**Product**
A four-rotor drone (quadcopter) for testing flight-control technology indoors.

**Who needs it and why**
- A research laboratory is developing a supervising unit that chooses between two flight controllers in the air.
- It needs an aircraft that carries all three and can be rewired between flights.

**Volume**
- One a year.

**Performance**
- Payload: 150 g of sensors on test, up to 80 x 80 x 80 mm, hung below on brackets with four M4 holes on a 112 mm square.
- Hover: 9 minutes on one 11.1 V lithium polymer pack, at about 175 W.
- Thrust: at least 1.5 times the loaded weight.
- Hard landing: three times the loaded weight on one foot.

**Limits**
- Inside a 750 mm circle with the propellers turning, and under 400 mm tall.
- At most 1.7 kg without payload.

**Must carry**
- Supervisor: STM32F4 Discovery board, 97 x 66 mm, with its buttons and both USB sockets usable in place.
- Flight controllers: 42 x 45 x 14 mm and 58 x 39 x 15 mm.
- Satellite receiver with compass, 50 mm across, at least 150 mm from any lead that carries motor current.
- Laser rangefinder, four M3 holes on a 27.4 mm square, with a clear view of the floor.
- Two pilot radio receivers and an 868 MHz telemetry link.
- Five three-pin sensor leads, 2.54 mm pitch, for the supervisor.

**Safety**
- If the supervisor fails, a flight controller has the motors within 0.1 s.
- The pilot can stop all motors over either radio link, whatever the software does.

**Use**
- Dry, netted flight hall, 10 to 35 °C, nobody inside the net.
- Pack changed within a minute, without tools.

**Maker**
- A prototype workshop with machining, sheet metal, welding, printing, composites and electronics assembly, and the usual casting, moulding, coating and catalogue suppliers.

The designer's answer:

**What the aircraft has to lift and survive**

I allow 1.46 kg for the aircraft, so with 150 g of payload it weighs 1.61 x 9.81 = 15.8 N, or about 4 N a rotor in hover. A hard landing puts 3 x 15.8 = 47 N on one foot. That, not thrust, is the heaviest load on the arms and legs.

**Propellers inside 750 mm**

Ideal hover power falls as the propeller grows. An 8 inch propeller needs about a quarter more than a 10 inch one, which would cut nine minutes to about seven. An 11 inch one fits the circle, but at the same speed it takes 1.1^5 = 1.6 times the torque, so full throttle would push the motor I want past its peak current. I take 10 x 4.5 inch.

With the motors 205 mm from the centre, neighbouring tips pass 205 x 1.414 - 254 = 36 mm apart, and the span is 410 + 254 = 664 mm.

The motor is a 2212 outrunner of 920 rpm/V, which gives 0.0104 N m per ampere. Loaded hover needs about 0.07 N m at 5,300 rpm, so 6.7 A. The motor holds 0.09 N m continuously and 0.12 N m at its 12 A peak, where I expect 7.5 N at 7,200 rpm. No gears are needed. Its two 3 x 8 x 4 mm ball bearings carry the rotor, and 20 A speed controllers cover the peak.

**Where the boards go**

Laid flat, the supervisor, both controllers, an interface board and the battery cover 238 cm². The circle inside the propeller tips, 78 mm in radius, has 191 cm². So I stack them on four posts of M3 hexagon standoffs, on an 84 mm square. A closed shell would protect them, but the laboratory rewires between flights, so the tower stays open.

From below come the battery, controller A, controller B with the telemetry radio, the interface board, the supervisor in its tray, and an open frame with the buzzer. The frame is open because the supervisor's tall button reaches up into it. The tray's rim is cut down at both ends for USB plugs.

If the compass sat on that frame, at 244 mm, it would be only about 85 mm above the battery leads. A 5 mm rod lifts it to 339 mm, which is 179 mm above them. The rod's heel stands in an eye of the upper deck and its foot is screwed to the frame, so it is held at two heights.

**Arms, hub and legs**

A cross routed from 4 mm laminate, with arms 15 mm wide, would be the simplest frame. Its arm would bend 3.4 mm under 7.5 N over the 134 mm outside the hub. A 15 x 15 x 1 mm aluminium tube bends 0.05 mm. The tube also carries the motor leads. Their connectors are 3.4 mm across and must pass the 5 mm sleeve round the outer hub bolt. This tube leaves 4 mm at each side; a 12 mm tube would leave 2.5 mm.

Two 2 mm plates clamp each arm with two M3 bolts, 42 mm apart. At 0.5 N m a bolt pulls 0.5 / (0.2 x 0.003) = 830 N, which would press in the walls of a hollow tube, so each one clamps through an aluminium sleeve. With the hard landing's force at the foot's centre, 211 mm out, the outer bolt's section sees 47 N x 148 mm = 7.0 N m. With the holes taken out its modulus is about 183 mm³, so the stress is 38 MPa, against a yield of some 170 MPa for 6063-T6.

Skids under the hub would stand in the payload's room. I put a leg at each arm's end, splayed 12 degrees, so that the foot comes under the motor. The leg is phenolic tube, 13 mm outside with a 1.5 mm wall. At its lower bolt the landing gives 47 N x 20 mm / 140 mm³ = 7 MPa, against a bending strength of some 80 MPa. Phenolic does not conduct, which suits the two legs that carry receivers.

**Making one aircraft**

At one a year no tool pays for itself. The plates, decks and gussets are FR4 glass laminate, routed like circuit boards; their inside corners need at least 1.5 mm radius. Carbon plate is stiffer, but it conducts, and here it would lie against boards and aerials. Brackets, tray and clamps are printed in PETG. Tubes and rod are sawn to length, and the propeller adapters and mast head are turned.

**Power, handover and stop**

The pack is three cells of 3 Ah, or 33 Wh; nine minutes at 175 W takes 26 Wh. It lies on a foam pad between the hub and the first deck, with 2 mm above it. It slides in between two rails to a stop, and one hook-and-loop strap holds it. The root bolts along its way are countersunk.

A distribution board with a 60 A fuse hangs under the lower hub plate, beside the speed controllers. The base plate below is only a cover and payload mount with no lead on it, so four screws lay open the distribution board, its fuses and the motor connectors.

At full throttle the motors take 48 A and the electronics about 1 A more. The 60 A fuse would let a 50 A battery connector overheat without blowing, so the pair has 5 mm contacts and is rated 90 A. It is 5 mm wider and 16 mm longer than a 50 A pair and weighs 8 g more.

The interface board passes controller A's motor signals by default. It passes B's only while the supervisor keeps pulsing a select line. When the pulses stop, A has the motors after 45 ms. Timers on the same board read the stop channel of both receivers directly, with no software between. Two 5 V regulators each feed the board's logic through a diode, so either one keeps it alive.

Motor leads enter each arm from below near the motor and leave through its side inside the hub, at mid-height, so the hole spares the top and bottom walls. Signal leads climb outside the posts, and spare lengths are tied to them. The telemetry aerial hangs from the hub's left rear corner.

**Building and servicing it**

I build each arm aside with its motor and leg, and wire the lower hub on the bench. The arms then go between the hub plates, and the tower rises deck by deck, each one wired before the next covers it. Base plate, battery and propellers come last. The first runs are without propellers, to check motor directions, stop and handover; then comes a tethered hover.

**Check against the brief**

- Circle of 750 mm: met, 664 mm. Height under 400 mm: met, 352 mm.
- Mass of 1.7 kg: not yet shown with the 3 Ah pack, as my estimate is only 6% under the limit, and open with the larger one that hover needs; to be weighed. Pieces, screws and leads add up to about 1.6 kg, more than the 1.46 kg I allowed. That raises the loads above by 9%, or by 15% at the full 1.7 kg, well within their margins.
- Payload: met. The base plate has four holes for M4 on the 112 mm square, and its underside is 111 mm above the floor, so an 80 mm package clears it by up to 31 mm. Its brackets must keep clear of the telemetry aerial and hold the package off the plate's air holes.
- Hover of 9 minutes at 175 W: uncertain even if the aircraft keeps to 1.46 kg and flies without payload, where the shafts take 155 x (1.46 / 1.61)^1.5 = 134 W before losses; to be tested. At 1.61 kg, from payload or a heavier build, missed: the shafts alone take 4 x 0.07 x 555 = 155 W, and after losses I expect 7 to 8 minutes. With both, at 1.75 kg, the shafts take 155 x (1.75 / 1.61)^1.5 = 176 W, and the time is shorter still. The 0.1 kg that the mass limit leaves buys 1.2 Ah at this pack's 83 g per Ah, good for only 8 to 9 minutes at 1.85 kg. So before release the pack must grow beyond 3 Ah, under a raised first deck, the rest of the aircraft must lose weight, and the buyer must say whether hover may draw more than 175 W. The model still has the 3 Ah pack and the first deck 2 mm above it, with no weight yet taken out elsewhere.
- Thrust: 4 x 7.5 / 15.8 = 1.9 times the weight by estimate, or 1.7 times if the aircraft alone weighs 1.6 kg and 1.65 times at 1.7 kg; to be tested on the tether.
- Hard landing: met in the arm and leg by the sums above; the hub plates and the printed and bonded joints are to be tested.
- Compass distance: met, 179 mm.
- Rangefinder: met. It hangs under the front arm, 95 mm out, with nothing below it.
- Supervisor's buttons and USB, five sensor sockets, both controllers, both receivers and telemetry: met. Fingers reach the buttons through the open frame, and a 10.6 mm USB plug passes the tray's narrower way, 12 mm wide.
- Handover: 45 ms by design, to be tested. Stop over either link: to be tested.
- Pack change: no tools; the minute is to be tested.
- Dry hall, 10 to 35 °C: the open boards suit a dry room, but the speed controllers' heat in their covered bay must be measured in hover at 35 °C, and the base plate's air holes enlarged if they run too hot.
- One a year: met, with no tooling.

Two weak spots remain:

- Controller A's front edge is only 16 mm from the front rotor's tips. How far arm and blades bend towards it in a hard landing must be worked out before release; if they can touch, it moves back on its deck, and for more than 3 mm the power module behind it must move too.
- I estimate the upper deck's first resonance near 150 Hz. That is between the rotors' 88 to 120 Hz and their blade passing from 177 Hz, but a rotor slowed to 4,500 rpm meets it, so controller B's vibration must be measured on the tether, over the whole throttle range. The deck must also be stiffened until its resonance lies above 240 Hz, the blade passing at full throttle, or controller B put on a softer pad.

design.py (build123d, millimetres) builds the pieces and their assembly, and ends with product, the parts list, where each made piece names the folder of its shop programs. Its other words: bodies: what moves as one, the first standing still; joins: how the copies of a body hold; joints: a tree, each at 0 in the pose drawn; cables: drawn only; order: each copy with the way it comes from, and how far; show: about six seconds of the product at work; carries: the load of its use; yearly: how many are made in a year; spec: the ratings, loads, sizes and flows of such a product; drives: what moves each axis; tools: tool points with their payload; balances: it walks, flies, swims or balances. Part 1 of 3:

FILE: design.py
"""Four-rotor technology test drone: tube arms on a plate hub, an open electronics tower, splayed legs."""

import math

from build123d import *


UP = (Align.CENTER, Align.CENTER, Align.MIN)
DOWN = (Align.CENTER, Align.CENTER, Align.MAX)

# Holes
M2_CLEAR = 2.4
M3_CLEAR = 3.4
CORNER = 1.5  # least inside radius of the routed plates

# Rotors: 1 is the front one on +x; 1 and 3 turn anticlockwise
ROTOR_R = 205
ARM_ANGLES = (0, 270, 180, 90)
BLADE_ANGLES = (103, 12, 85, -11)

# Arm: x runs outward from the hub's axis
ARM = 15
ARM_WALL = 1
ARM_Z = 127  # underside above the floor
ARM_TOP = ARM_Z + ARM
ARM_MID = ARM_Z + ARM / 2
ARM_ROOT = 16
ARM_END = 226
ARM_BREAK = 0.3  # on the sawn ends, inside and out: leads pass the root, and hands meet the tip
ROOT_BOLTS = (21, 63)
PLATE_SCREWS = (181, 222)
CROSS_BOLTS = (181, 215)
CROSS_DROP = 0.5  # under the tube's middle, so that the sleeves pass under the nut strip
CRUSH_SLEEVE, CRUSH_HOLE = (5, 3.2, ARM - ARM_WALL), 5.1  # each bolt clamps through a sleeve, not across the hollow tube
LEAD_SLOT, LEAD_SLOT_R = (14, 11), 3
TIP_SLOT_X = 149  # where the motor leads enter the arm
EXIT_X = 36  # they leave by a hole in its side, on the neutral line, so that both flanges are whole at the root
LINER_T, LINER_LIP = 0.6, 0.8
RADIO_HOLE_X = 201  # for the receiver's leads
GROMMET, GROMMET_HOLE = (11, 5, 3.6), 8  # outside, bore, height
NUT_STRIP = (49, 10, 4)
MOTOR_PLATE_T = 3.2
MOTOR_PLATE_ROOT = 176
MOTOR_PLATE_D = 26
MOTOR_RELIEF_D = 8
MOTOR_HOLES = ((9.5, 0), (-9.5, 0), (0, 8), (0, -8))  # the 16 x 19 cross of 22 mm outrunners
COUNTERSINK_D, SUNK = 6.8, 0.04  # for ISO 10642 M3, whose head then lies this far under the face
MOTOR_Z = ARM_TOP + MOTOR_PLATE_T

# Leg: its origin is the upper bolt
LEG_D, LEG_WALL = 13, 1.5
LEG_X, LEG_Z = 185.5, 120
LEG_SPLAY = 12
LEG_PITCH = 23
LEG_HEAD = 5  # above the upper bolt
LEG_PLUG_D, LEG_PLUG_L = 9.7, 34
SADDLE = (8, 31, 1.7)
FOOT_BORE = 12.6  # stretched over the leg
FOOT_D, FOOT_TOP_D, FOOT_H, FOOT_SOLE, FOOT_ROUND = 21, 16.5, 16, 3, 1.5
SPLAY_SIN, SPLAY_COS = math.sin(math.radians(LEG_SPLAY)), math.cos(math.radians(LEG_SPLAY))
FOOT_DROP = (LEG_Z - FOOT_ROUND - (FOOT_D / 2 - FOOT_ROUND) * SPLAY_SIN) / SPLAY_COS + FOOT_ROUND
LEG_DROP = FOOT_DROP - FOOT_SOLE
GUSSET_T = 2
GUSSET = ((176, ARM_TOP, 2), (220.5, ARM_TOP, 3), (220.5, 131.5, 5), (198.5, 91, 3), (184.5, 91, 3), (176, 130, 10))
GUSSET_WINDOW = ((210, 127.5, CORNER), (192, 127.5, CORNER), (196.5, 103.5, CORNER))
GUSSET_EYE_X, GUSSET_EYE_D = 197, 2.5
GUSSET_BOLTS = (*((x, ARM_MID - CROSS_DROP) for x in CROSS_BOLTS), *((LEG_X + s * SPLAY_SIN, LEG_Z - s * SPLAY_COS) for s in (0, LEG_PITCH)))

# Motor: z from its mounting face
BELL_D, BELL_BORE, BELL_CHAMFER = 27.9, 26.1, 0.5
BELL_Z = (4.5, 20.5)
MOTOR_H = 25
BASE_H = 4
TUBE_D, TUBE_TOP = 10, 20
BEARING = (3, 8, 4)  # size 693
STATOR_D, STATOR_Z, TEETH = 22, (7, 19), 12
TOOTH_W, SHOE_T, YOKE_D = 1.7, 0.8, 13.2
COIL_Z = (5.3, 20.6)
MAGNETS, MAGNET_W, MAGNET_Z, AIR_GAP = 14, 4.2, (6.5, 19.5), 0.3
CAP_UNDER, CAP_VENTS = 21.8, 5
PILOT_H = 2  # the shaft stands proud to centre the adapter
CLIP = (2.3, 6, 0.6)  # DIN 6799

# Propeller adapter and propeller
FLANGE_D, FLANGE_H = 17, 4
ADAPTER_PCD = 11
ADAPTER_CBORE = (4.2, 2.2)
SEAT_D, SEAT_H = 5.95, 7  # for a propeller bore of 6
RELIEF_D, RELIEF_W = 3.9, 1.6
STUD_D, STUD_PITCH, ADAPTER_H = 5, 0.8, 21.5
PILOT_D, PILOT_DEPTH = 3.02, 2.5
PROP_HUB_D, PROP_HUB_H, PROP_BORE = 13.5, 8.5, 6
WASHER_D, WASHER_TOP_D, WASHER_H, WASHER_RIM, WASHER_BORE = 14.5, 10, 2, 1, 5.2
BLADE = (  # radius, chord, lead of the chord's middle, its height, thickness, blade angle
    (4, 8.5, 0, 4.25, 5, 32), (13, 10.5, 1.5, 4.3, 4.4, 38), (26, 17, 3, 4.6, 3.4, 33), (43, 23.5, 1.7, 5.1, 2.8, 23),
    (63, 27, 0.4, 6, 2.4, 16), (85, 25.5, 0.5, 7.2, 2, 12), (104, 21, 1.2, 8.3, 1.6, 10), (117, 16, 1.3, 9, 1.3, 9), (127, 10.5, 1, 9.5, 1, 8))
ADAPTER_Z = MOTOR_H
PROP_Z = ADAPTER_Z + FLANGE_H

# Hub
HUB_T = 2
HUB_TOP = ARM_TOP + HUB_T
HUB_UNDER = ARM_Z - HUB_T
HUB_QUARTER = ((71, 9.5, 4), (52, 23, 22), (52, 52, 10), (23, 52, 22), (9.5, 71, 4))
HUB_WINDOW_AT, HUB_WINDOW = 19, 17  # in the upper plate
PHASE_WINDOW_Y, PHASE_WINDOW, SUPPLY_WINDOW_D = 20, (14, 9), 26  # ways through the lower plate for the motor and battery leads
BAY_H = 12
BASE_TOP = HUB_UNDER - BAY_H
EAR = 56
BASE_QUARTER = ((69, 7, 4), (49, 22, 15), (49, 41, 8), (EAR + 7, EAR, 4.5), (EAR, EAR + 7, 4.5), (41, 49, 8), (22, 49, 15), (7, 69, 4))
BASE_VENT_AT, BASE_VENT_D = 37, 12

# Battery
BATTERY, BATTERY_ROUND = (64, 104, 17), 2.5
BATTERY_PAD = (60, 96, 1)
BATTERY_Z = HUB_TOP + BATTERY_PAD[2]
STOP, STOP_SCREW_PITCH, STOP_PILOT = (29, 7, 18), 22, (2.3, 8.5)
STOP_Y = -(BATTERY[1] + STOP[1]) / 2
SIDE_RAIL, RAIL_PLAY, RAIL_SCREW_PITCH = (5.5, 50, 6), 0.5, 36
RAIL_X = (BATTERY[0] + SIDE_RAIL[0]) / 2 + RAIL_PLAY
STRAP_Z, STRAP_W, STRAP_T, STRAP_LAP, STRAP_SEAM = 150.5, 10, 0.8, 50, 8
BATTERY_PLUG, BATTERY_CONTACT = (21, 22, 10), (5, 10, 12)  # each half of the battery plug; diameter, pitch and length of its contacts
BATTERY_PLUG_AT = (19, 60)

# Distribution board, speed controllers and regulators hang under the lower hub plate: with the base plate off, every joint and fuse lies open.
PCB_T = 1.6
POWER_BOARD, POWER_HOLE_AT, POWER_LIFT = 52, 22, 2
POWER_NOTCH = 11  # keeps the copper away from each root nut, and lets its socket in
POWER_Z = HUB_UNDER - POWER_LIFT
POWER_FACE = POWER_Z - PCB_T
BATTERY_PADS = ((-4, 6), (4, 6))  # plus, minus, as seen from above
ESC_PAD = ((22.5, -14.5), (22.5, -9.5))  # plus, minus, beside each arm
OUTLET_PADS = (((23.5, 10.6), (23.5, 8)), ((23.5, 16), (23.5, 13.4)))  # two pairs beside each arm
BATTERY_PAD_HOLE, ESC_PAD_HOLE, OUTLET_HOLE = 3, 1.6, 1
OUTLET_NAMES = (("pack sense", "regulator 2"), ("light 2", "power module"), ("light 3", "spare"), ("light 4", "regulator 1"))  # by arm
ESC, ESC_Y = (13, 22, 5), -31
BULLET_D, BULLET_PIN, BULLET_PLUG_L, BULLET_SOCKET_L = 3.4, (2, 7.5), 8, 12  # 2 mm bullets in their sleeves, which pass the crush sleeves in the arm
BULLET_XS, BULLET_Z = tuple(EXIT_X + 4 * k for k in (-1, 0, 1)), 122.3
REGULATOR, REGULATOR_X = (11, 18, 5), 50

# Tower
POST = 42
SPACER_AF, SPACER_STUD, SPACER_TAPPED = 5.5, 6, 6.8
TIER, TOP_TIER, CAP_TIER, GUIDE_TIER = 20, 12, 8, 15
DECK_T, TRAY_EAR_T = 1.6, 2
LIMITER, LIMITER_HOLE = (4.5, 3.2), 4.6  # metal sleeves take the screws' force through the printed tray and mast foot
DECK1_Z = HUB_TOP + TIER
DECK2_Z = DECK1_Z + DECK_T + TIER
INTERFACE_Z = DECK2_Z + DECK_T + TIER
INTERFACE_TOP = INTERFACE_Z + PCB_T
TRAY_Z = INTERFACE_TOP + TIER
FRAME_Z = TRAY_Z + TRAY_EAR_T + TOP_TIER
FRAME_T = DECK_T
FRAME_TOP = FRAME_Z + FRAME_T
POSTS = ((POST, POST), (POST, -POST), (-POST, -POST), (-POST, POST))
DECK1 = ((63, 20, 3), (47, 20, 3), (47, 50, 5), (-47, 50, 5), (-47, -50, 5), (47, -50, 3), (47, -43, 3), (63, -43, 3))
DECK1_WINDOWS = ((-13, -44, 22, 7), (13, -44, 22, 7), (-13, 44, 22, 7), (13, 44, 22, 7), (-14, 0, 40, 50))  # x, y, length, width
DECK2 = 91
DECK2_WINDOWS = ((30, -24, 12, 12), (-33, 10, 12, 40), (8, 36, 44, 8))
FRAME_OUT, FRAME_BAR, FRAME_LOBE = 87, 5, 4.5
INTERFACE, INTERFACE_LOBE = 81, 5

# Interface board's connectors
PH_PITCH, PH_DEPTH, PH_H, PH_PIN_BACK, PH_PLUG_OUT = 2, 7.6, 4.8, 6.25, 2.5  # JST PH, side entry
PH_ESC_Y = 31
PH_WIDE = {"controller A": (0, -17), "supervisor 1": (0, 1), "supervisor 2": (90, -3), "controller B": (180, -5)}  # edge, place along it
PH_SMALL = {**{f"speed controller {n}": (ARM_ANGLES[n % 4], PH_ESC_Y) for n in (1, 2, 3, 4)},
            "regulator 1": (0, 20), "regulator 2": (0, -28.5), "receiver 1": (0, 12.5), "receiver 2": (180, -24)}
KK_PITCH, KK_W = 2.54, 8.2  # Molex KK 254, right angle
KK_Y = -31
KK_XS = tuple(4 + 8.9 * k for k in range(-2, 3))

# Supervisor board (STM32F4 Discovery) and its tray
SUPERVISOR, SUPERVISOR_X = (97, 66), 1.5
TRAY_PLAY, TRAY_RIM, TRAY_FLOOR, BEZEL_T = 0.3, 2.5, 3.5, 2
TRAY_H = TRAY_FLOOR + PCB_T
TRAY_OUT = tuple(s + 2 * (TRAY_PLAY + TRAY_RIM) for s in SUPERVISOR)
TRAY_WINDOW = (92, 64.4)
SUPERVISOR_TOP = TRAY_Z + TRAY_H
HEADER_X, HEADER_Y, HEADER_PINS = 15.5, 29.2, 25
TRAY_LUG_D, TAPPING_PILOT = 7, 1.8
FRONT_LUG_X = 54.5
FRONT_LUGS, REAR_LUGS = ((FRONT_LUG_X, HEADER_Y), (FRONT_LUG_X, -HEADER_Y)), ((-33, 36.5), (-33, -36.5))
USB, USB_MOUTH, USB_Y, SOCKET_PROUD = (8, 7.7, 3.9), (6, 6.9, 3), 2, 0.5
USB_X = (SUPERVISOR[0] - USB[0]) / 2 + SOCKET_PROUD
PLUG_WAY_DROP, REAR_WAY = 2.5, 46  # the rim is this far under the board's top, for the 10.6 x 8.5 overmould of a USB 2.0 plug
FRONT_WAY = 12
AUDIO, AUDIO_AT, AUDIO_NOSE_D = (13, 12, 6), (39, -13), 5.6  # for a 3.5 mm jack
PIN, PIN_ABOVE, PIN_BELOW, HEADER_STRIP = 0.64, 2.8, 10, 2.5
PLUG_PAIRS = 6  # pins 39 to 50 of headers P1 (-y) and P2 (+y); on P1 they take in the serial port, PD8 and PD9
FEED_PAIRS = 2  # pins 1 to 4 of P2, ground and 5 V
HEADER_PLUG, FEED_PLUG = ((pairs * KK_PITCH - 0.2, 2 * KK_PITCH, 9) for pairs in (PLUG_PAIRS, FEED_PAIRS))
HEADER_PLUG_X, HEADER_PLUG_Z = HEADER_X + (HEADER_PINS - PLUG_PAIRS) * KK_PITCH / 2, SUPERVISOR_TOP - PCB_T - HEADER_STRIP
FEED_PLUG_AT = (HEADER_X - (HEADER_PINS - FEED_PAIRS) * KK_PITCH / 2, HEADER_Y, HEADER_PLUG_Z)
KEEPER_WALL, KEEPER_FLOOR, KEEPER_LEDGE, KEEPER_PLAY = 1.6, 2, 2.2, 0.2

# Flight controllers and modules: size, then place
CONTROLLER_PAD, MODULE_PAD = (36, 32, 1.5), (24, 20, 1)
CONTROLLER_A, CONTROLLER_A_AT = (42, 45, 14), (41, -14.5)
CONTROLLER_A_Z = DECK1_Z + DECK_T + CONTROLLER_PAD[2]
PORT = (4, 10.5, 4)
PORTS = tuple((x, y) for x in (9, 16) for y in (-14, -2, 10))
PORT_PROUD = 1.5
CONTROLLER_B, CONTROLLER_B_AT = (58, 39, 15), (9, 8)
CONTROLLER_B_Z = DECK2_Z + DECK_T + CONTROLLER_PAD[2]
POWER_MODULE, POWER_MODULE_AT = (40, 28, 10.5), (-3, -35)
RADIO, STATUS, RADIO_AT = (32, 27, 7.5), (29, 26, 7.5), (7.5, -33.5)
RADIO_Z = DECK2_Z + DECK_T + MODULE_PAD[2]
STATUS_Z = RADIO_Z + RADIO[2] + MODULE_PAD[2]
BUS_HUB, BUS_HUB_AT = (14, 24, 12), (-17, -33)
ALARM = (3.5, 22, 17)
SEAM = 0.3  # where the halves of a case meet
WHIP_AT, WHIP_TAB_D, WHIP_L = (-58, 38), 12, 86  # a quarter wave at 868 MHz
SMA_D, SMA_PITCH, SMA_HOLE, SMA_L, SMA_AF, SMA_NUT_H, SMA_GRIP = 6.35, 0.706, 6.5, 11, 8, 2, 4.5  # SMA, 1/4-36

# Buzzer and mast
BUZZER_D, BUZZER_H, BUZZER_LUG, BUZZER_LUG_T, BUZZER_X = 30, 5.5, 19, 1.5, -14
MAST_D, MAST_L, MAST_AT = 5, 152, (25, 53)
MAST_BORE = 5.1
MAST_SCREWS = ((-8, POST - MAST_AT[1]), (8, POST - MAST_AT[1]))
MAST_FOOT_T, MAST_FOOT_R, MAST_FOOT_DROP, MAST_NUT_H = 2.5, 4.5, 11, 10
MAST_FOOT_WEB, MAST_FOOT_BORE = 7, 5.2
MAST_Z, MAST_EYE_D = DECK2_Z - 1.5, 11  # the mast's heel stands in an eye of the upper deck
HEAD_D, HEAD_H, HEAD_BORE_H, HEAD_SCREW_Z = 10, 10.5, 8, 4
HEAD_FLANGE_D, HEAD_FLANGE_T = 21, 2
HEAD_Z = MAST_Z + MAST_L - HEAD_BORE_H
PUCK_D, PUCK_H = 50, 13

# Rangefinder and its clamp
LIDAR_X, LIDAR_HOLES = 95, 27.4  # hole square of the LIDAR-Lite
LIDAR, LIDAR_H, BARREL_D, LIDAR_FLANGE = (47, 20, 12), 28.5, 18.5, 2
CLAMP_L, CLAMP_WALL, CLAMP_PLAY, CLAMP_EAR_D = 43, 2, 0.15, 7.5
CLAMP_SKIRT, CLAMP_EAR_Z, CLAMP_LIP = 12.5, (-5.5, -2), 1.5
LIDAR_BOARD, LIDAR_BOARD_AT = (14, 1.6, 14), (77, 20, 143)

# Receivers, lights, marks and ties
RECEIVER, RECEIVER_TOP, RECEIVER_TIE = (26, 14, 35), -15.5, -33
AERIAL_BLADE, AERIAL_BLADE_X = (6, 1.5, 45), 17
LIGHT, LIGHT_X, LIGHT_Z = (50, 8, 0.4), 133, ARM_Z + 4.5
FRONT_TAPE_X, FRONT_TAPE_W, FILM = 132, 16, 0.15
LABEL, LABEL_X = (40, 12), 123
TIE_W, TIE_T, TIE_HEAD = 2.5, 0.8, 4
ARM_TIE_X, PHASE_D = 170, 1.8
LEAD_SIDES = (1, -1, 1, 1)  # the side of each arm on which its motor's leads run
BUNDLE_X, BUNDLE_D = 7.3, 5


def rounded(corners):
    """A flat outline through corners (x, y, radius)."""
    with BuildSketch() as sketch:
        with BuildLine():
            FilletPolyline([c[:2] for c in corners], radius=[c[2] for c in corners], close=True)
        make_face()
    face = sketch.face()
    return face if face.normal_at().Z > 0 else -face


def turned(x, y, angle):
    """A point swung about the z axis."""
    cos, sin = math.cos(math.radians(angle)), math.sin(math.radians(angle))
    return round(x * cos - y * sin, 6), round(x * sin + y * cos, 6)


SUNK_ROOT_BOLTS = [*(turned(ROOT_BOLTS[0], 0, angle) for angle in ARM_ANGLES), (0, ROOT_BOLTS[1])]  # under the battery and on its way out
STOP_SCREWS = [(side * STOP_SCREW_PITCH / 2, STOP_Y) for side in (-1, 1)]
RAIL_SCREWS = [(side * RAIL_X, end * RAIL_SCREW_PITCH / 2) for side in (-1, 1) for end in (-1, 1)]
POWER_BOLTS = [turned(POWER_HOLE_AT, POWER_HOLE_AT, angle) for angle in ARM_ANGLES]
ESC_PADS = [tuple(turned(*pad, angle) for pad in ESC_PAD) for angle in ARM_ANGLES]
OUTLETS = {name: tuple(turned(*pad, angle) for pad in pads) for angle, names in zip(ARM_ANGLES, OUTLET_NAMES) for name, pads in zip(names, OUTLET_PADS)}


def from_below(places):
    """Places on the distribution board, whose parts face down, in its own frame."""
    return [(x, -y) for x, y in places]


def fourfold(quarter):
    """Corners repeated at each arm."""
    return [(*turned(x, y, angle), r) for angle in sorted(ARM_ANGLES) for x, y, r in quarter]


# ---------------------------------------------------------------- arms and legs

def lead_slot(grown):
    """The outline of a lead slot, grown all round."""
    with BuildSketch() as slot:
        RectangleRounded(*[s + 2 * grown for s in LEAD_SLOT], LEAD_SLOT_R + grown)
    return slot.sketch


def make_arm():
    with BuildPart() as arm:
        with BuildSketch(Plane.YZ.offset(ARM_ROOT)):
            Rectangle(ARM, ARM)
            Rectangle(ARM - 2 * ARM_WALL, ARM - 2 * ARM_WALL, mode=Mode.SUBTRACT)
        extrude(amount=ARM_END - ARM_ROOT)
        chamfer(arm.faces().filter_by(Axis.X).edges(), ARM_BREAK)
        with Locations(*[(x, 0) for x in ROOT_BOLTS + PLATE_SCREWS]):
            Hole(M3_CLEAR / 2)
        with Locations(Plane.XZ), Locations(*[(x, -CROSS_DROP) for x in CROSS_BOLTS]):
            Hole(M3_CLEAR / 2)
            Cylinder(CRUSH_HOLE / 2, ARM, align=DOWN, mode=Mode.SUBTRACT)
        with Locations(*[(x, 0) for x in ROOT_BOLTS]):
            Cylinder(CRUSH_HOLE / 2, ARM, align=UP, mode=Mode.SUBTRACT)
        with BuildSketch(Plane.XY.offset(-ARM / 2)):  # ways for the leads in the underside
            with Locations((TIP_SLOT_X, 0)):
                RectangleRounded(*LEAD_SLOT, LEAD_SLOT_R)
            with Locations((RADIO_HOLE_X, 0)):
                Circle(GROMMET_HOLE / 2)
        extrude(amount=ARM_WALL, mode=Mode.SUBTRACT)
        with Locations(Plane.XZ), Locations((EXIT_X, 0)):
            Cylinder(GROMMET_HOLE / 2, ARM, align=DOWN, mode=Mode.SUBTRACT)
    return arm.part


def make_slot_liner():
    with BuildPart() as liner:
        extrude(lead_slot(0), amount=ARM_WALL)
        for z in (-LINER_T, ARM_WALL):
            extrude(Pos(0, 0, z) * lead_slot(LINER_LIP), amount=LINER_T)
        extrude(lead_slot(-LINER_T), amount=2 * ARM_WALL, both=True, mode=Mode.SUBTRACT)
    return liner.part


def make_arm_grommet():
    with BuildPart() as grommet:
        with Locations((0, 0, ARM_WALL / 2)):
            Cylinder(GROMMET[0] / 2, GROMMET[2])
        fillet(grommet.edges().filter_by(GeomType.CIRCLE), 0.5)
        Cylinder(GROMMET[0] / 2, ARM_WALL, align=UP, mode=Mode.SUBTRACT)
        Cylinder(GROMMET_HOLE / 2, ARM_WALL, align=UP)
        Hole(GROMMET[1] / 2)
    return grommet.part


def make_nut_strip():  # takes the motor plate's screws inside the arm
    with BuildPart() as strip:
        Box(*NUT_STRIP, align=DOWN)
        with GridLocations(PLATE_SCREWS[1] - PLATE_SCREWS[0], 0, 2, 1):
            Hole(3 / 2)
    return strip.part


def make_motor_plate():
    with BuildPart() as plate:
        with BuildSketch() as outline:
            with Locations(((MOTOR_PLATE_ROOT + ARM_END) / 2 - ROTOR_R, 0)):
                RectangleRounded(ARM_END - MOTOR_PLATE_ROOT, ARM, CORNER)
            Circle(MOTOR_PLATE_D / 2)
            fillet([v for v in outline.vertices() if abs(math.hypot(v.X, v.Y) - MOTOR_PLATE_D / 2) < 0.01 and abs(v.Y) > 1], 4)
            Circle(MOTOR_RELIEF_D / 2, mode=Mode.SUBTRACT)
        extrude(amount=MOTOR_PLATE_T)
        with Locations(*[(x - ROTOR_R, 0) for x in PLATE_SCREWS]):
            Hole(M3_CLEAR / 2)
        with Locations(*[Pos(x, y) * Rot(180, 0, 0) for x, y in MOTOR_HOLES]):  # sunk, so that the plate lies on the arm
            CounterSinkHole(M3_CLEAR / 2, COUNTERSINK_D / 2, counter_sink_angle=90)
    return plate.part


def make_gusset():
    with BuildPart() as gusset:
        with BuildSketch():
            add(rounded(GUSSET))
            add(rounded(GUSSET_WINDOW), mode=Mode.SUBTRACT)
        extrude(amount=GUSSET_T)
        with Locations(*GUSSET_BOLTS):
            Hole(M3_CLEAR / 2)
        with Locations((GUSSET_EYE_X, ARM_MID)):
            Hole(GUSSET_EYE_D / 2)
    return gusset.part


def make_leg():
    with BuildPart() as leg:
        with BuildSketch(Plane.XY.offset(-LEG_DROP)):
            Circle(LEG_D / 2)
            Circle(LEG_D / 2 - LEG_WALL, mode=Mode.SUBTRACT)
        extrude(amount=LEG_DROP + LEG_HEAD)
        with Locations(Plane.XZ), Locations((0, 0), (0, -LEG_PITCH)):
            Hole(M3_CLEAR / 2)
    return leg.part


def make_leg_plug():  # bonded in, so that the bolts don't crush the tube
    with BuildPart() as plug:
        with Locations((0, 0, LEG_HEAD)):
            Cylinder(LEG_PLUG_D / 2, LEG_PLUG_L, align=DOWN)
        chamfer(plug.edges().group_by(Axis.Z)[0], 0.6)
        with Locations(Plane.XZ), Locations((0, 0), (0, -LEG_PITCH)):
            Hole(M3_CLEAR / 2)
    return plug.part


def make_leg_saddle():  # seats the round leg on the flat gusset
    with BuildPart() as saddle:
        Box(*SADDLE, align=UP)
        with Locations((0, 0, ARM / 2)):
            Cylinder(LEG_D / 2, SADDLE[1], rotation=(90, 0, 0), mode=Mode.SUBTRACT)
        with GridLocations(0, LEG_PITCH, 1, 2):
            Hole(M3_CLEAR / 2)
    return saddle.part


def make_foot():
    with BuildPart() as foot:
        with BuildSketch(Plane.XZ) as profile:
            Polygon((0, 0), (FOOT_D / 2, 0), (FOOT_D / 2, FOOT_SOLE), (FOOT_TOP_D / 2, FOOT_H), (FOOT_BORE / 2, FOOT_H), (FOOT_BORE / 2, FOOT_SOLE), (0, FOOT_SOLE), align=None)
            fillet(profile.vertices().group_by(Axis.Y)[0].sort_by(Axis.X)[-1], FOOT_ROUND)
            fillet(profile.vertices().group_by(Axis.Y)[-1].sort_by(Axis.X)[-1], 0.8)
        revolve(axis=Axis.Z)
    return foot.part


# ---------------------------------------------------------------- motor

def make_motor_base():
    with BuildPart() as base:
        with BuildSketch(Plane.XZ):
            Polygon((0, 0), (12.6, 0), (13.7, 1.2), (13.7, BASE_H), (5.6, BASE_H), (5.6, STATOR_Z[0]), (TUBE_D / 2, STATOR_Z[0]), (TUBE_D / 2, TUBE_TOP), (0, TUBE_TOP), align=None)
        revolve(axis=Axis.Z)
        Hole(BEARING[1] / 2 - 0.7)
        with Locations((0, 0, 0), (0, 0, TUBE_TOP - BEARING[2])):
            Cylinder(BEARING[1] / 2, BEARING[2], align=UP, mode=Mode.SUBTRACT)
        with Locations(*MOTOR_HOLES):
            Hole(3 / 2)
        with Locations((0, 0, BASE_H / 2)), PolarLocations(11.5, 4, 45):  # air ways; the leads leave by one
            Box(6, 9, 2, mode=Mode.SUBTRACT)
        with PolarLocations(9.5, 4, 45):
            Cylinder(2.2, 2 * BASE_H, mode=Mode.SUBTRACT)
    return base.part


def make_motor_stator():
    with BuildPart() as stator:
        with BuildSketch(Plane.XY.offset(STATOR_Z[0])):
            Circle(STATOR_D / 2)
            Circle(STATOR_D / 2 - SHOE_T, mode=Mode.SUBTRACT)
            with PolarLocations(STATOR_D / 2, TEETH, 180 / TEETH):
                Rectangle(3, 1.3, mode=Mode.SUBTRACT)
            with PolarLocations(8.4, TEETH):
                Rectangle(4.2, TOOTH_W)
            Circle(YOKE_D / 2)
            Circle(TUBE_D / 2, mode=Mode.SUBTRACT)
        extrude(amount=STATOR_Z[1] - STATOR_Z[0])
    return stator.part


def make_motor_winding():
    inner, outer = YOKE_D / 2 + 0.1, STATOR_D / 2 - SHOE_T - 0.1
    with BuildPart() as winding:
        with BuildSketch(Plane.XZ):
            with Locations(((inner + outer) / 2, sum(COIL_Z) / 2)):
                RectangleRounded(outer - inner, COIL_Z[1] - COIL_Z[0], 1)
        revolve(axis=Axis.Z)
        with BuildSketch():  # between the coils
            with PolarLocations(outer, TEETH, 180 / TEETH):
                Rectangle(5.6, 0.7)
        extrude(amount=MOTOR_H, mode=Mode.SUBTRACT)
        with BuildSketch(Plane.XY.offset(STATOR_Z[0])):
            with PolarLocations(8.4, TEETH):
                Rectangle(5, TOOTH_W)
        extrude(amount=STATOR_Z[1] - STATOR_Z[0], mode=Mode.SUBTRACT)
    return winding.part


def make_sleeve(outside, bore, height):
    with BuildPart() as sleeve:
        Cylinder(outside / 2, height, align=UP)
        Hole(bore / 2)
    return sleeve.part


def make_motor_bell():
    with BuildPart() as bell:
        add(make_sleeve(BELL_D, BELL_BORE, BELL_Z[1] - BELL_Z[0]))
        chamfer(bell.faces().sort_by(Axis.Z)[0].outer_wire().edges(), BELL_CHAMFER)
    return bell.part


def make_motor_magnet():
    with BuildPart() as magnet:
        with BuildSketch(Plane.XY.offset(MAGNET_Z[0])):
            Circle(BELL_BORE / 2)
            Circle(STATOR_D / 2 + AIR_GAP, mode=Mode.SUBTRACT)
            with Locations((BELL_D / 2, 0)):
                Rectangle(BELL_D / 2, MAGNET_W, mode=Mode.INTERSECT)
        extrude(amount=MAGNET_Z[1] - MAGNET_Z[0])
    return magnet.part


def make_motor_cap():
    rim, spigot, top = BELL_D / 2, BELL_BORE / 2, BELL_Z[1]
    with BuildPart() as cap:
        with BuildSketch(Plane.XZ):
            Polygon((0, TUBE_TOP), (2.1, TUBE_TOP), (2.1, CAP_UNDER), (10.4, CAP_UNDER), (12, top), (12, MAGNET_Z[1]), (spigot, MAGNET_Z[1]), (spigot, top),
                    (rim, top), (rim, 21.8), (13.3, 22.5), (FLANGE_D / 2, MOTOR_H), (0, MOTOR_H), align=None)
        revolve(axis=Axis.Z)
        Hole(BEARING[0] / 2)
        with PolarLocations(ADAPTER_PCD / 2, 4, 45):
            Hole(2 / 2)
        with BuildSketch(Plane.XY.offset(top)):  # vents
            for k in range(CAP_VENTS):
                SlotArc(CenterArc((0, 0), 10.5, k * 360 / CAP_VENTS, 26, mode=Mode.PRIVATE), 3.6)
        extrude(amount=MOTOR_H - top, mode=Mode.SUBTRACT)
    return cap.part


def make_motor_shaft():
    with BuildPart() as shaft:
        with Locations((0, 0, MOTOR_H + PILOT_H)):
            Cylinder(BEARING[0] / 2, MOTOR_H + PILOT_H + 1.8, align=DOWN)
        chamfer(shaft.edges().filter_by(GeomType.CIRCLE), 0.3)
        Cylinder(BEARING[0] / 2, CLIP[2], align=DOWN, mode=Mode.SUBTRACT)
        Cylinder(CLIP[0] / 2, CLIP[2], align=DOWN)
    return shaft.part


def make_motor_circlip():
    with BuildPart() as clip:
        with BuildSketch():
            Circle(CLIP[1] / 2)
            Circle(CLIP[0] / 2, mode=Mode.SUBTRACT)
            Rectangle(CLIP[1], 1.9, align=(Align.MIN, Align.CENTER), mode=Mode.SUBTRACT)
        extrude(amount=-CLIP[2])
    return clip.part


def make_propeller_adapter():
    shoulder = FLANGE_H + SEAT_H
    with BuildPart() as adapter:
        with BuildSketch(Plane.XZ) as profile:
            Polygon((0, 0), (FLANGE_D / 2, 0), (FLANGE_D / 2, FLANGE_H), (SEAT_D / 2, FLANGE_H), (SEAT_D / 2, shoulder), (RELIEF_D / 2, shoulder),
                    (RELIEF_D / 2, shoulder + RELIEF_W), (STUD_D / 2, shoulder + RELIEF_W), (STUD_D / 2, ADAPTER_H), (0, ADAPTER_H), align=None)
            chamfer(profile.vertices().group_by(Axis.Y)[-1].sort_by(Axis.X)[-1], 0.6)
            chamfer([v for v in profile.vertices() if v.X == FLANGE_D / 2 or (v.X, v.Y) == (SEAT_D / 2, shoulder)], 0.3)
        revolve(axis=Axis.Z)
        Cylinder(PILOT_D / 2, PILOT_DEPTH, align=UP, mode=Mode.SUBTRACT)
        with Locations((0, 0, FLANGE_H)), PolarLocations(ADAPTER_PCD / 2, 4, 45):
            Hole(M2_CLEAR / 2)
            Cylinder(ADAPTER_CBORE[0] / 2, ADAPTER_CBORE[1], align=DOWN, mode=Mode.SUBTRACT)
    return adapter.part


def make_propeller_washer():
    with BuildPart() as washer:
        with BuildSketch(Plane.XZ):
            Polygon((WASHER_BORE / 2, 0), (WASHER_D / 2, 0), (WASHER_D / 2, WASHER_RIM), (WASHER_TOP_D / 2, WASHER_H), (WASHER_BORE / 2, WASHER_H), align=None)
        revolve(axis=Axis.Z)
    return washer.part


def aerofoil(hand, radius, chord, lead, height, thick, angle):
    """A blade's section; the leading edge lies towards +y for hand 1 (anticlockwise), towards -y for -1."""
    shape = ((-0.5, 0.06), (-0.2, 0.5), (0.15, 0.72), (0.4, 0.5), (0.5, 0), (0.4, -0.27), (0.15, -0.28), (-0.2, -0.2), (-0.5, -0.1))
    swung = [turned(u * chord, v * thick, angle) for u, v in shape]
    points = [(radius, hand * (lead + y), height + z) for y, z in swung]
    return Wire([Edge.make_spline(points, parameters=list(range(len(points)))), Edge.make_line(points[-1], points[0])])


def make_propeller(hand):
    blade = Solid.make_loft([aerofoil(hand, *row) for row in BLADE])
    with BuildPart() as propeller:
        Cylinder(PROP_HUB_D / 2, PROP_HUB_H, align=UP)
        with PolarLocations(0, 2):
            add(blade)
        Hole(PROP_BORE / 2)
    return propeller.part


# ---------------------------------------------------------------- hub and tower

def hub_outline():
    """What the two plates that clamp the arms share."""
    with BuildSketch() as outline:
        add(rounded(fourfold(HUB_QUARTER)))
        with Locations(*POSTS, *[turned(x, 0, angle) for x in ROOT_BOLTS for angle in ARM_ANGLES]):
            Circle(M3_CLEAR / 2, mode=Mode.SUBTRACT)
    return outline.sketch


def make_upper_hub_plate():
    with BuildPart() as plate:
        with BuildSketch():
            add(hub_outline())
            with GridLocations(2 * HUB_WINDOW_AT, 2 * HUB_WINDOW_AT, 2, 2):
                RectangleRounded(HUB_WINDOW, HUB_WINDOW, 4, mode=Mode.SUBTRACT)
        extrude(amount=HUB_T)
        with Locations(*[(x, y, HUB_T) for x, y in SUNK_ROOT_BOLTS]):
            CounterSinkHole(M3_CLEAR / 2, COUNTERSINK_D / 2, counter_sink_angle=90)
        with Locations(*STOP_SCREWS):
            Hole(M3_CLEAR / 2)
        with Locations(*RAIL_SCREWS):
            Hole(M2_CLEAR / 2)
    return plate.part


def make_lower_hub_plate():
    with BuildPart() as plate:
        with BuildSketch() as outline:
            add(hub_outline())
            with Locations(WHIP_AT):  # tab for the telemetry aerial
                Circle(WHIP_TAB_D / 2)
                Rectangle(WHIP_TAB_D / 2 + CORNER, WHIP_TAB_D, align=(Align.MIN, Align.CENTER))
            fillet(inside_corners(outline), CORNER)
            with PolarLocations(EXIT_X, 4), Locations((0, PHASE_WINDOW_Y)):
                RectangleRounded(*PHASE_WINDOW, 3, mode=Mode.SUBTRACT)
        extrude(amount=HUB_T)
        Hole(SUPPLY_WINDOW_D / 2)
        with Locations(*POWER_BOLTS):
            Hole(M3_CLEAR / 2)
        with Locations(WHIP_AT):
            Hole(SMA_HOLE / 2)
    return plate.part


def make_base_plate():
    with BuildPart() as plate:
        extrude(rounded(fourfold(BASE_QUARTER)), amount=HUB_T)
        with PolarLocations(ROOT_BOLTS[1], 4):
            Hole(M3_CLEAR / 2)
        for at, d in ((BASE_VENT_AT, BASE_VENT_D), (EAR, 4.5)):
            with GridLocations(2 * at, 2 * at, 2, 2):
                Hole(d / 2)
        Hole(BASE_VENT_D)  # air for the distribution board
    return plate.part


def make_battery_stop():
    with BuildPart() as stop:
        Box(*STOP, align=UP)
        fillet(stop.edges().filter_by(Axis.Z), 1.5)
        chamfer(stop.faces().sort_by(Axis.Z)[-1].edges(), 1)
        with GridLocations(STOP_SCREW_PITCH, 0, 2, 1):
            Cylinder(STOP_PILOT[0] / 2, STOP_PILOT[1], align=UP, mode=Mode.SUBTRACT)
    return stop.part


def make_battery_rail():
    with BuildPart() as rail:
        Box(*SIDE_RAIL, align=UP)
        chamfer(rail.edges().filter_by(Axis.Z), 2)  # leads the pack in
        chamfer(rail.faces().sort_by(Axis.Z)[-1].edges(), 0.5)
        with GridLocations(0, RAIL_SCREW_PITCH, 1, 2):
            Hole(TAPPING_PILOT / 2)
    return rail.part


def make_lower_deck():
    with BuildPart() as deck:
        with BuildSketch():
            add(rounded(DECK1))
            for x, y, length, width in DECK1_WINDOWS:
                with Locations((x, y)):
                    RectangleRounded(length, width, 2, mode=Mode.SUBTRACT)
        extrude(amount=DECK_T)
        with Locations(*POSTS):
            Hole(M3_CLEAR / 2)
    return deck.part


def make_upper_deck():
    with BuildPart() as deck:
        with BuildSketch() as outline:
            RectangleRounded(DECK2, DECK2, DECK2 / 2 - POST)
            SlotCenterPoint((MAST_AT[0], DECK2 / 2), MAST_AT, MAST_EYE_D)
            fillet(inside_corners(outline), 3)
            for x, y, length, width in DECK2_WINDOWS:
                with Locations((x, y)):
                    RectangleRounded(length, width, 3, mode=Mode.SUBTRACT)
        extrude(amount=DECK_T)
        with Locations(*POSTS):
            Hole(M3_CLEAR / 2)
        with Locations(MAST_AT):
            Hole(MAST_FOOT_BORE / 2)
    return deck.part


def inside_corners(sketch):
    """The sharp corners of an outline at which a cutter leaves a radius."""
    face = sketch.face()
    round_about = lambda v: sum(face.is_inside((v.X + 0.2 * math.cos(k * math.pi / 18 + 0.01), v.Y + 0.2 * math.sin(k * math.pi / 18 + 0.01), 0)) for k in range(36))
    return [v for v in face.vertices() if round_about(v) > 19]


def make_top_frame():
    mast_screws = [(MAST_AT[0] + x, MAST_AT[1] + y) for x, y in MAST_SCREWS]
    with BuildPart() as frame:
        with BuildSketch() as outline:
            Rectangle(FRAME_OUT, FRAME_OUT)
            Rectangle(FRAME_OUT - 2 * FRAME_BAR, FRAME_OUT - 2 * FRAME_BAR, mode=Mode.SUBTRACT)
            with Locations(*POSTS, mast_screws[0]):
                Circle(FRAME_LOBE)
            with Locations(((mast_screws[1][0] + POST) / 2, POST)):
                SlotCenterToCenter(POST - mast_screws[1][0], 2 * FRAME_LOBE)
            with Locations(((BUZZER_X + BUZZER_LUG - POST) / 2, POST)):  # outrigger for the buzzer
                SlotCenterToCenter(BUZZER_X + BUZZER_LUG + POST, 7)
            with Locations((BUZZER_X, POST)):
                Circle(BUZZER_D / 2 - 3)
            fillet(inside_corners(outline), CORNER)
        extrude(amount=FRAME_T)
        with Locations(*POSTS, *mast_screws):
            Hole(M3_CLEAR / 2)
        with Locations((BUZZER_X, POST)), GridLocations(2 * BUZZER_LUG, 0, 2, 1):
            Hole(M2_CLEAR / 2)
    return frame.part


def make_interface_board():
    with BuildPart() as board:
        with BuildSketch() as outline:
            Rectangle(INTERFACE, INTERFACE)
            with Locations(*POSTS):
                Circle(INTERFACE_LOBE)
            fillet(inside_corners(outline), CORNER)
        extrude(amount=PCB_T)
        with Locations(*POSTS):
            Hole(3.2 / 2)
    return board.part


def make_distribution_board():
    with BuildPart() as board:
        with BuildSketch():
            RectangleRounded(POWER_BOARD, POWER_BOARD, 3)
            with PolarLocations(POWER_BOARD / 2, 4):
                SlotCenterToCenter(POWER_BOARD - 2 * ROOT_BOLTS[0], POWER_NOTCH, mode=Mode.SUBTRACT)
        extrude(amount=PCB_T)
        for places, d in ((POWER_BOLTS, 3.2), (BATTERY_PADS, BATTERY_PAD_HOLE), (sum(ESC_PADS, ()), ESC_PAD_HOLE), (sum(OUTLETS.values(), ()), OUTLET_HOLE)):
            with Locations(*from_below(places)):
                Hole(d / 2)
    return board.part


def tray_outline():
    """What the tray and its bezel share: the rim and its four lugs."""
    with BuildSketch() as outline:
        with Locations((SUPERVISOR_X, 0)):
            RectangleRounded(*TRAY_OUT, 2)
        with Locations(*FRONT_LUGS, *REAR_LUGS):
            Circle(TRAY_LUG_D / 2)
    return outline.sketch


def make_tray():
    with BuildPart() as tray:
        extrude(tray_outline(), amount=TRAY_H)
        with BuildSketch():  # ears for the posts
            for x, y in POSTS:
                with Locations((x, y - math.copysign(4, y))):
                    SlotCenterToCenter(8, 9, rotation=90)
        extrude(amount=TRAY_EAR_T)
        with Locations((SUPERVISOR_X, 0, TRAY_FLOOR)):
            Box(*[s + 2 * TRAY_PLAY for s in SUPERVISOR], PCB_T, align=UP, mode=Mode.SUBTRACT)
        with Locations((SUPERVISOR_X + 1, 0)):
            Box(*TRAY_WINDOW, TRAY_H, align=UP, mode=Mode.SUBTRACT)
        for end, y, width in ((-1, 0, REAR_WAY), (1, USB_Y, FRONT_WAY)):  # ways for the USB plugs
            with Locations((SUPERVISOR_X + end * (TRAY_OUT[0] - TRAY_RIM) / 2, y, TRAY_H)):
                Box(TRAY_RIM, width, PLUG_WAY_DROP, align=DOWN, mode=Mode.SUBTRACT)
        for places, d in ((POSTS, LIMITER_HOLE), (FRONT_LUGS, M2_CLEAR), (REAR_LUGS, TAPPING_PILOT)):
            with Locations(*places):
                Hole(d / 2)
    return tray.part


def make_tray_bezel():
    """One of two strips, with tabs that hold the board down; the other is turned over. Both ends stay open for the plugs."""
    inner_edge = [(-60, 23), (-43, 23), (-43, 31), (-30, 31), (-28, 23), (-17, 23), (-17, 32.5), (49.5, 32.5), (49.5, 26), (46, 24), (46, 18), (60, 18)]
    with BuildPart() as bezel:
        with BuildSketch():
            add(tray_outline())
            Polygon(*inner_edge, (60, POST), (-60, POST), align=None, mode=Mode.INTERSECT)
        extrude(amount=BEZEL_T)
        with Locations(FRONT_LUGS[0], REAR_LUGS[0]):
            Hole(M2_CLEAR / 2)
    return bezel.part


def make_plug_keeper():  # hangs under a front lug
    fork = HEADER_PLUG_X + HEADER_PLUG[0] / 2 - FRONT_LUG_X + KEEPER_PLAY
    depth = TRAY_Z - HEADER_PLUG_Z + HEADER_PLUG[2] + KEEPER_PLAY
    gap, lug = HEADER_PLUG[1] + 2 * KEEPER_PLAY, TRAY_LUG_D / 2
    tip, half = fork - KEEPER_PLAY - KEEPER_LEDGE, gap / 2 + KEEPER_WALL
    with BuildPart() as keeper:
        extrude(rounded(((tip, -half, 0.5), (lug, -lug, 3), (lug, lug, 3), (tip, half, 0.5))), amount=-depth - KEEPER_FLOOR)
        with Locations((fork, 0)):
            Box(2 * KEEPER_LEDGE, gap, depth, align=(Align.MAX, Align.CENTER, Align.MAX), mode=Mode.SUBTRACT)
        Hole(TAPPING_PILOT / 2)
    return keeper.part


def make_mast():
    with BuildPart() as mast:
        Cylinder(MAST_D / 2, MAST_L, align=UP)
    return mast.part


def make_mast_foot():
    with BuildPart() as foot:
        with BuildSketch():
            for x, y in MAST_SCREWS:
                SlotCenterPoint((x / 2, y / 2), (x, y), MAST_FOOT_WEB)
            with Locations(*MAST_SCREWS):
                Circle(MAST_FOOT_R)
        extrude(amount=MAST_FOOT_T)
        with Locations((0, 0, MAST_FOOT_T)):
            Cylinder(MAST_FOOT_R, MAST_FOOT_DROP + MAST_FOOT_T, align=DOWN)  # socket
        Hole(MAST_FOOT_BORE / 2)
        chamfer(foot.faces().sort_by(Axis.Z)[-1].inner_wires()[0].edges(), 0.5)
        with Locations(*MAST_SCREWS):
            Hole(LIMITER_HOLE / 2)
    return foot.part


def make_mast_head():
    with BuildPart() as head:
        Cylinder(HEAD_D / 2, HEAD_H, align=UP)
        with Locations((0, 0, HEAD_H)):
            Cylinder(HEAD_FLANGE_D / 2, HEAD_FLANGE_T, align=DOWN)
        Cylinder(MAST_BORE / 2, HEAD_BORE_H, align=UP, mode=Mode.SUBTRACT)
        chamfer(head.edges().group_by(Axis.Z)[0], 0.4)
        with Locations((0, 0, HEAD_SCREW_Z)):
            Cylinder(2.5 / 2, HEAD_D, align=UP, rotation=(90, 0, 0), mode=Mode.SUBTRACT)
    return head.part


def clamp_ears():
    """The four ears that the rangefinder and both halves of its clamp share."""
    with BuildSketch() as ears:
        with GridLocations(LIDAR_HOLES, 0, 2, 1):
            SlotCenterToCenter(LIDAR_HOLES, CLAMP_EAR_D, rotation=90)
        with GridLocations(LIDAR_HOLES, LIDAR_HOLES, 2, 2):
            Circle(M3_CLEAR / 2, mode=Mode.SUBTRACT)
    return ears.sketch


def make_clamp_saddle():
    inside = ARM + 2 * CLAMP_PLAY
    with BuildPart() as saddle:
        with Locations((0, 0, CLAMP_WALL)):
            Box(CLAMP_L, inside + 2 * CLAMP_WALL, CLAMP_SKIRT + CLAMP_WALL, align=DOWN)
        chamfer(saddle.faces().sort_by(Axis.Z)[-1].edges(), 0.5)
        extrude(Pos(0, 0, CLAMP_EAR_Z[0]) * clamp_ears(), amount=CLAMP_EAR_Z[1] - CLAMP_EAR_Z[0])
        Box(CLAMP_L, inside, CLAMP_SKIRT, align=DOWN, mode=Mode.SUBTRACT)
    return saddle.part


def make_clamp_cradle():
    inside = ARM + 2 * CLAMP_PLAY
    with BuildPart() as cradle:
        with Locations((0, 0, CLAMP_LIP)):
            Box(CLAMP_L, inside + 2 * CLAMP_WALL, CLAMP_LIP + CLAMP_WALL, align=DOWN)
        extrude(Pos(0, 0, CLAMP_LIP) * clamp_ears(), amount=-CLAMP_LIP - CLAMP_WALL)
        Box(CLAMP_L, inside, CLAMP_LIP, align=UP, mode=Mode.SUBTRACT)
    return cradle.part


def make_pad(size):  # self-adhesive foam
    with BuildPart() as pad:
        with BuildSketch():
            RectangleRounded(*size[:2], 3)
        extrude(amount=size[2])
    return pad.part


# ---------------------------------------------------------------- bought electronics

def make_module(size, corner=2, edge=0.8):
    """A cased or sleeved unit that stands on z = 0."""
    with BuildPart() as module:
        with BuildSketch():
            RectangleRounded(*size[:2], corner)
        extrude(amount=size[2])
        fillet(module.faces().sort_by(Axis.Z)[-1].edges(), edge)
    return module.part


def case_seam(size, corner):
    """The groove round a case."""
    with BuildSketch() as seam:
        RectangleRounded(*size[:2], corner)
        RectangleRounded(*[s - 2 * SEAM for s in size[:2]], corner - SEAM, mode=Mode.SUBTRACT)
    return seam.sketch


def make_status_module():
    with BuildPart() as case:
        add(make_module(STATUS, 3))
        with Locations((-4.5, -STATUS[1] / 2, STATUS[2] / 2 - 0.3)):  # window of the lamp
            Box(6, 1, 4, mode=Mode.SUBTRACT)
    return case.part


def make_battery():
    with BuildPart() as battery:
        Box(*BATTERY, align=UP)
        fillet(battery.edges(), BATTERY_ROUND)
    return battery.part

def strap_eye(bend, grown):
    """The outline of the strap's turn round a post, from its bend at the pack's corner."""
    radius, run = SPACER_AF / math.sqrt(3), Vector(*bend) - Vector(POST, POST)
    lean = math.degrees(math.acos(radius / run.length))
    ways = [run.normalized().rotate(Axis.Z, side * lean) for side in (-1, 1)]
    with BuildSketch() as eye:
        with Locations((POST, POST)):
            Circle(radius + grown)
        Polygon((POST, POST), Vector(POST, POST) + ways[0] * (radius + grown), Vector(*bend) + run.normalized() * grown * run.length / radius,
                Vector(POST, POST) + ways[1] * (radius + grown), align=None)
    return eye.sketch


def make_battery_strap():
    """Its sewn eye is on one post. It crosses the pack's end, is pulled tight round the other post and closes on itself in the open."""
    end, half = BATTERY[1] / 2, BATTERY[0] / 2
    bend = (half - 0.6, end + STRAP_T)
    with BuildPart() as strap:
        with BuildSketch():
            add(strap_eye(bend, STRAP_T))
            Polygon((0, end + 2 * STRAP_T), (half, end + 2 * STRAP_T), (half, end + 9), (0, end + 9), align=None, mode=Mode.SUBTRACT)
            with Locations((0, end)):
                Rectangle(bend[0], STRAP_T, align=(Align.MIN, Align.MIN))
            add(strap_eye(bend, 0), mode=Mode.SUBTRACT)
            mirror(about=Plane.YZ)
            for side, length in ((1, STRAP_LAP), (-1, STRAP_SEAM)):
                with Locations((side * (bend[0] - length / 2), end + 1.5 * STRAP_T)):
                    Rectangle(length, STRAP_T)
        extrude(amount=STRAP_W / 2, both=True)
    return strap.part


def make_bullet(male):  # a half of a bullet pair in its sleeve, standing on the mating face
    with BuildPart() as half:
        Cylinder(BULLET_D / 2, BULLET_PLUG_L if male else BULLET_SOCKET_L, align=UP)
        chamfer(half.edges().group_by(Axis.Z)[-1], 0.6)
        if male:
            Cylinder(BULLET_PIN[0] / 2, BULLET_PIN[1], align=DOWN)
        else:
            Cylinder(BULLET_PIN[0] / 2, BULLET_PIN[1] + 0.5, align=UP, mode=Mode.SUBTRACT)
    return half.part


def make_aerial_socket():
    with BuildPart() as socket:
        add(hexagon(SMA_AF, SMA_NUT_H))
        Cylinder(1.6, 8, align=UP)  # crimp barrel of the coaxial lead
        Cylinder(SMA_D / 2, SMA_L, align=DOWN)
    return socket.part


def make_telemetry_aerial():
    with BuildPart() as whip:
        with BuildSketch(Plane.XZ) as profile:
            Polygon((0, 0), (0, -WHIP_L), (1.5, -WHIP_L), (2.5, -14), (4.2, -10), (4.2, SMA_GRIP), (SMA_D / 2, SMA_GRIP), (SMA_D / 2, 0), align=None)
            fillet(profile.vertices().group_by(Axis.Y)[0].sort_by(Axis.X)[-1], 1)
        revolve(axis=Axis.Z)
    return whip.part


def make_battery_connector(male):
    """A half of the battery's connector, along +y from the mating face."""
    d, pitch, length = BATTERY_CONTACT
    with BuildPart() as half:
        Box(*BATTERY_PLUG, align=(Align.CENTER, Align.MIN, Align.MIN))
        chamfer(half.edges().filter_by(Axis.Y).group_by(Axis.X)[0 if male else -1], 3)  # bevelled beside one contact, which keys it
        with Locations(Plane.XZ), Locations((0, BATTERY_PLUG[2] / 2)), GridLocations(pitch, 0, 2, 1):
            if male:
                Cylinder(d / 2, length, align=UP)
            else:
                Cylinder(d / 2, length + 0.5, align=DOWN, mode=Mode.SUBTRACT)
    return half.part


def make_controller_a():
    with BuildPart() as case:
        add(make_module(CONTROLLER_A, 3, 1.2))
        extrude(Pos(0, 0, 6) * case_seam(CONTROLLER_A, 3), amount=SEAM, mode=Mode.SUBTRACT)
        with Locations(*[(x, y, CONTROLLER_A[2] + PORT_PROUD) for x, y in PORTS]):
            Box(*PORT, align=DOWN, mode=Mode.SUBTRACT)
        with Locations((CONTROLLER_A[0] / 2, 15, 7)):  # USB port
            Box(6, 3, 7.5, mode=Mode.SUBTRACT)
    return case.part


def make_controller_port():
    with BuildPart() as port:
        Box(*PORT, align=DOWN)
        with GridLocations(0, 1.25, 1, 6):
            Box(1.6, 0.7, 0.8, align=DOWN, mode=Mode.SUBTRACT)
    return port.part


def make_controller_b():
    with BuildPart() as case:
        add(make_module(CONTROLLER_B, 4, 1.5))
        with Locations((0, 0, CONTROLLER_B[2] / 2)), GridLocations(CONTROLLER_B[0], 0, 2, 1):  # a bay of sockets at each end
            Box(2, 28, 8, mode=Mode.SUBTRACT)
    return case.part


def make_supervisor_board():
    small = ((-15.5, -2, 11, 4.5, 3.2), (-31.5, -17, 5, 10, 3.2), (-43, -17, 3, 3, 1.2), (-20, -17, 3.2, 1.6, 1.4), (30, 16, 3.2, 1.6, 1.4), (-8, 12, 2, 1.2, 0.8),
             (10, -12, 2, 1.2, 0.8), (14, 4, 2, 1.2, 0.8), (26, 6, 1.2, 2, 0.8), (26, -6, 1.2, 2, 0.8), (-36, 10, 2.8, 1.6, 1), (34, -2, 2, 1.2, 0.8))
    with BuildPart() as board:
        Box(*SUPERVISOR, PCB_T, align=DOWN)
        for x, y, *size in small:  # crystals, capacitors and lamps
            with Locations((x, y)):
                Box(*size, align=UP)
        with Locations((HEADER_X - SUPERVISOR_X, 0)), GridLocations(0, 2 * HEADER_Y, 1, 2), GridLocations(KK_PITCH, KK_PITCH, HEADER_PINS, 2):
            Box(PIN, PIN, PCB_T, align=DOWN, mode=Mode.SUBTRACT)
    return board.part


def make_supervisor_header(*keyed_pairs):
    with BuildPart() as header:
        with Locations((0, 0, -PCB_T)):
            Box(HEADER_PINS * KK_PITCH, 2 * KK_PITCH, HEADER_STRIP, align=DOWN)
        with BuildSketch(Plane.XY.offset(PIN_ABOVE)):
            with GridLocations(KK_PITCH, KK_PITCH, HEADER_PINS, 2):
                Rectangle(PIN, PIN)
        extrude(amount=-PIN_ABOVE - PCB_T - PIN_BELOW)
        with Locations(*[((n - (HEADER_PINS + 1) / 2) * KK_PITCH, KK_PITCH / 2, -PCB_T - HEADER_STRIP) for n in keyed_pairs]):  # a cropped pin keys each plug
            Box(KK_PITCH, KK_PITCH, PIN_BELOW, align=DOWN, mode=Mode.SUBTRACT)
    return header.part


def make_header_plug(size, pairs):
    with BuildPart() as plug:
        Box(*size, align=DOWN)
        with GridLocations(KK_PITCH, KK_PITCH, pairs, 2):
            Box(PIN - 0.02, PIN - 0.02, 8, align=DOWN, mode=Mode.SUBTRACT)
        with Locations(((pairs - 1) * KK_PITCH / 2, KK_PITCH / 2)):  # the blanked way
            Box(PIN, PIN, size[2], align=DOWN)
    return plug.part


def make_chip(side):
    with BuildPart() as chip:
        Box(side + 2, side - 1.5, 0.4, align=UP)  # rows of leads
        Box(side - 1.5, side + 2, 0.4, align=UP)
        Box(side, side, 1.5, align=UP)
    return chip.part


def make_button(height):
    with BuildPart() as button:
        Box(6, 6, 3.5, align=UP)
        Cylinder(2.2, height, align=UP)
        fillet(button.edges().group_by(Axis.Z)[-1], 0.6)
    return button.part


def make_usb_socket():  # opens towards +x
    with BuildPart() as socket:
        Box(*USB, align=UP)
        with Locations((USB[0] / 2, 0, USB[2] / 2)):
            Box(*USB_MOUTH, align=(Align.MAX, Align.CENTER, Align.CENTER), mode=Mode.SUBTRACT)
    return socket.part


def make_audio_socket():  # opens towards +x
    nose = SUPERVISOR_X + SUPERVISOR[0] / 2 + SOCKET_PROUD - AUDIO_AT[0]
    with BuildPart() as socket:
        Box(*AUDIO, align=UP)
        with Locations(Plane.YZ.offset(nose)), Locations((0, AUDIO[2] / 2)):
            Cylinder(AUDIO_NOSE_D / 2, nose, align=DOWN)
            Cylinder(3.6 / 2, 15, align=DOWN, mode=Mode.SUBTRACT)
    return socket.part


def make_sensor_socket():
    with BuildPart() as socket:
        Box(KK_W, 3, 7.4, align=UP)
        Box(KK_W - 2, 10, 1.2, align=(Align.CENTER, Align.MAX, Align.MIN))  # tongue of the friction lock
        with Locations((0, -9.2, 1.2)):
            Box(KK_W - 2, 1.6, 0.8, align=UP)
        with Locations((0, 0, 3.6)), GridLocations(KK_PITCH, 0, 3, 1):
            Box(PIN, 9, PIN, align=(Align.CENTER, Align.MAX, Align.CENTER))
    return socket.part


def make_signal_socket(ways):  # opens towards +x
    with BuildPart() as socket:
        Box(PH_DEPTH, ways * PH_PITCH + 1.9, PH_H, align=(Align.MAX, Align.CENTER, Align.MIN))
        with Locations((0, 0, PH_H / 2)):
            Box(9, ways * PH_PITCH + 0.6, 3.4, mode=Mode.SUBTRACT)
            Box(9, 1.2, PH_H / 2, align=UP, mode=Mode.SUBTRACT)  # keyway
    return socket.part


def make_signal_plug(ways):
    with BuildPart() as plug:
        with Locations((0, 0, PH_H / 2)):
            Box(4.5, ways * PH_PITCH + 0.6, 3.4, align=(Align.MAX, Align.CENTER, Align.CENTER))
            Box(4.5, 1, PH_H / 2, align=(Align.MAX, Align.CENTER, Align.MIN))  # key
            Box(PH_PLUG_OUT, ways * PH_PITCH + 1.8, 4.4, align=(Align.MIN, Align.CENTER, Align.CENTER))
    return plug.part


def make_free_plug(width, thick, length):
    """A plug that hangs from its lead at the origin."""
    with BuildPart() as plug:
        Box(width, thick, length, align=DOWN)
        with Locations((0, -thick / 2, -length / 3)), GridLocations(width - 2, 0, 2, 1):  # keys
            Box(0.8, 1.4, 2 * length / 3, align=DOWN)
        with Locations((0, 0, -length)), GridLocations(width / 3.5, 0, 3, 1):
            Box(1.2, 1.2, 6, mode=Mode.SUBTRACT)
    return plug.part


def make_buzzer():
    with BuildPart() as buzzer:
        Cylinder(BUZZER_D / 2, BUZZER_H, align=UP)
        fillet(buzzer.edges().group_by(Axis.Z)[-1], 0.8)
        with BuildSketch():
            SlotCenterToCenter(2 * BUZZER_LUG, 5.5)
        extrude(amount=BUZZER_LUG_T)
        with GridLocations(2 * BUZZER_LUG, 0, 2, 1):
            Hole(M2_CLEAR / 2)
        with Locations((0, 0, BUZZER_H)):
            Hole(3.2, 3.5)
    return buzzer.part


def make_satellite_puck():
    with BuildPart() as puck:
        with BuildSketch(Plane.XZ):
            with BuildLine():
                Polyline((0, PUCK_H), (0, 0), (16, 0))
                Spline((16, 0), (23, 2), (PUCK_D / 2, 5.5), tangents=((1, 0), (0, 1)))
                Spline((PUCK_D / 2, 5.5), (22, 10), (12, 12.4), (0, PUCK_H), tangents=((0, 1), (-1, 0)))
            make_face()
            with Locations((PUCK_D / 2, 5.5)):  # seam
                Rectangle(2 * SEAM, SEAM, mode=Mode.SUBTRACT)
        revolve(axis=Axis.Z)
        with Locations((PUCK_D / 2 - 2, 0, 4.5)):
            Cylinder(2.8, 4, align=UP, rotation=(0, 90, 0), mode=Mode.SUBTRACT)
    return puck.part


def make_puck_grommet():
    with BuildPart() as grommet:
        Cylinder(2.8, 6, align=UP)
        fillet(grommet.edges().group_by(Axis.Z)[-1], 0.8)
    return grommet.part


def make_rangefinder():
    with BuildPart() as lidar:
        with BuildSketch():
            RectangleRounded(*LIDAR[:2], 4)
        extrude(amount=-LIDAR[2])
        extrude(clamp_ears(), amount=-LIDAR_FLANGE)
        Box(LIDAR_HOLES, BARREL_D - 4, LIDAR_H - 4, align=DOWN)
        with GridLocations(LIDAR_HOLES, 0, 2, 1):
            Cylinder(BARREL_D / 2, LIDAR_H, align=DOWN)
        with Locations((0, 0, -LIDAR_H)), GridLocations(LIDAR_HOLES, 0, 2, 1):  # the lenses lie recessed
            Cylinder(BARREL_D / 2 - 2, 3, align=UP, mode=Mode.SUBTRACT)
    return lidar.part
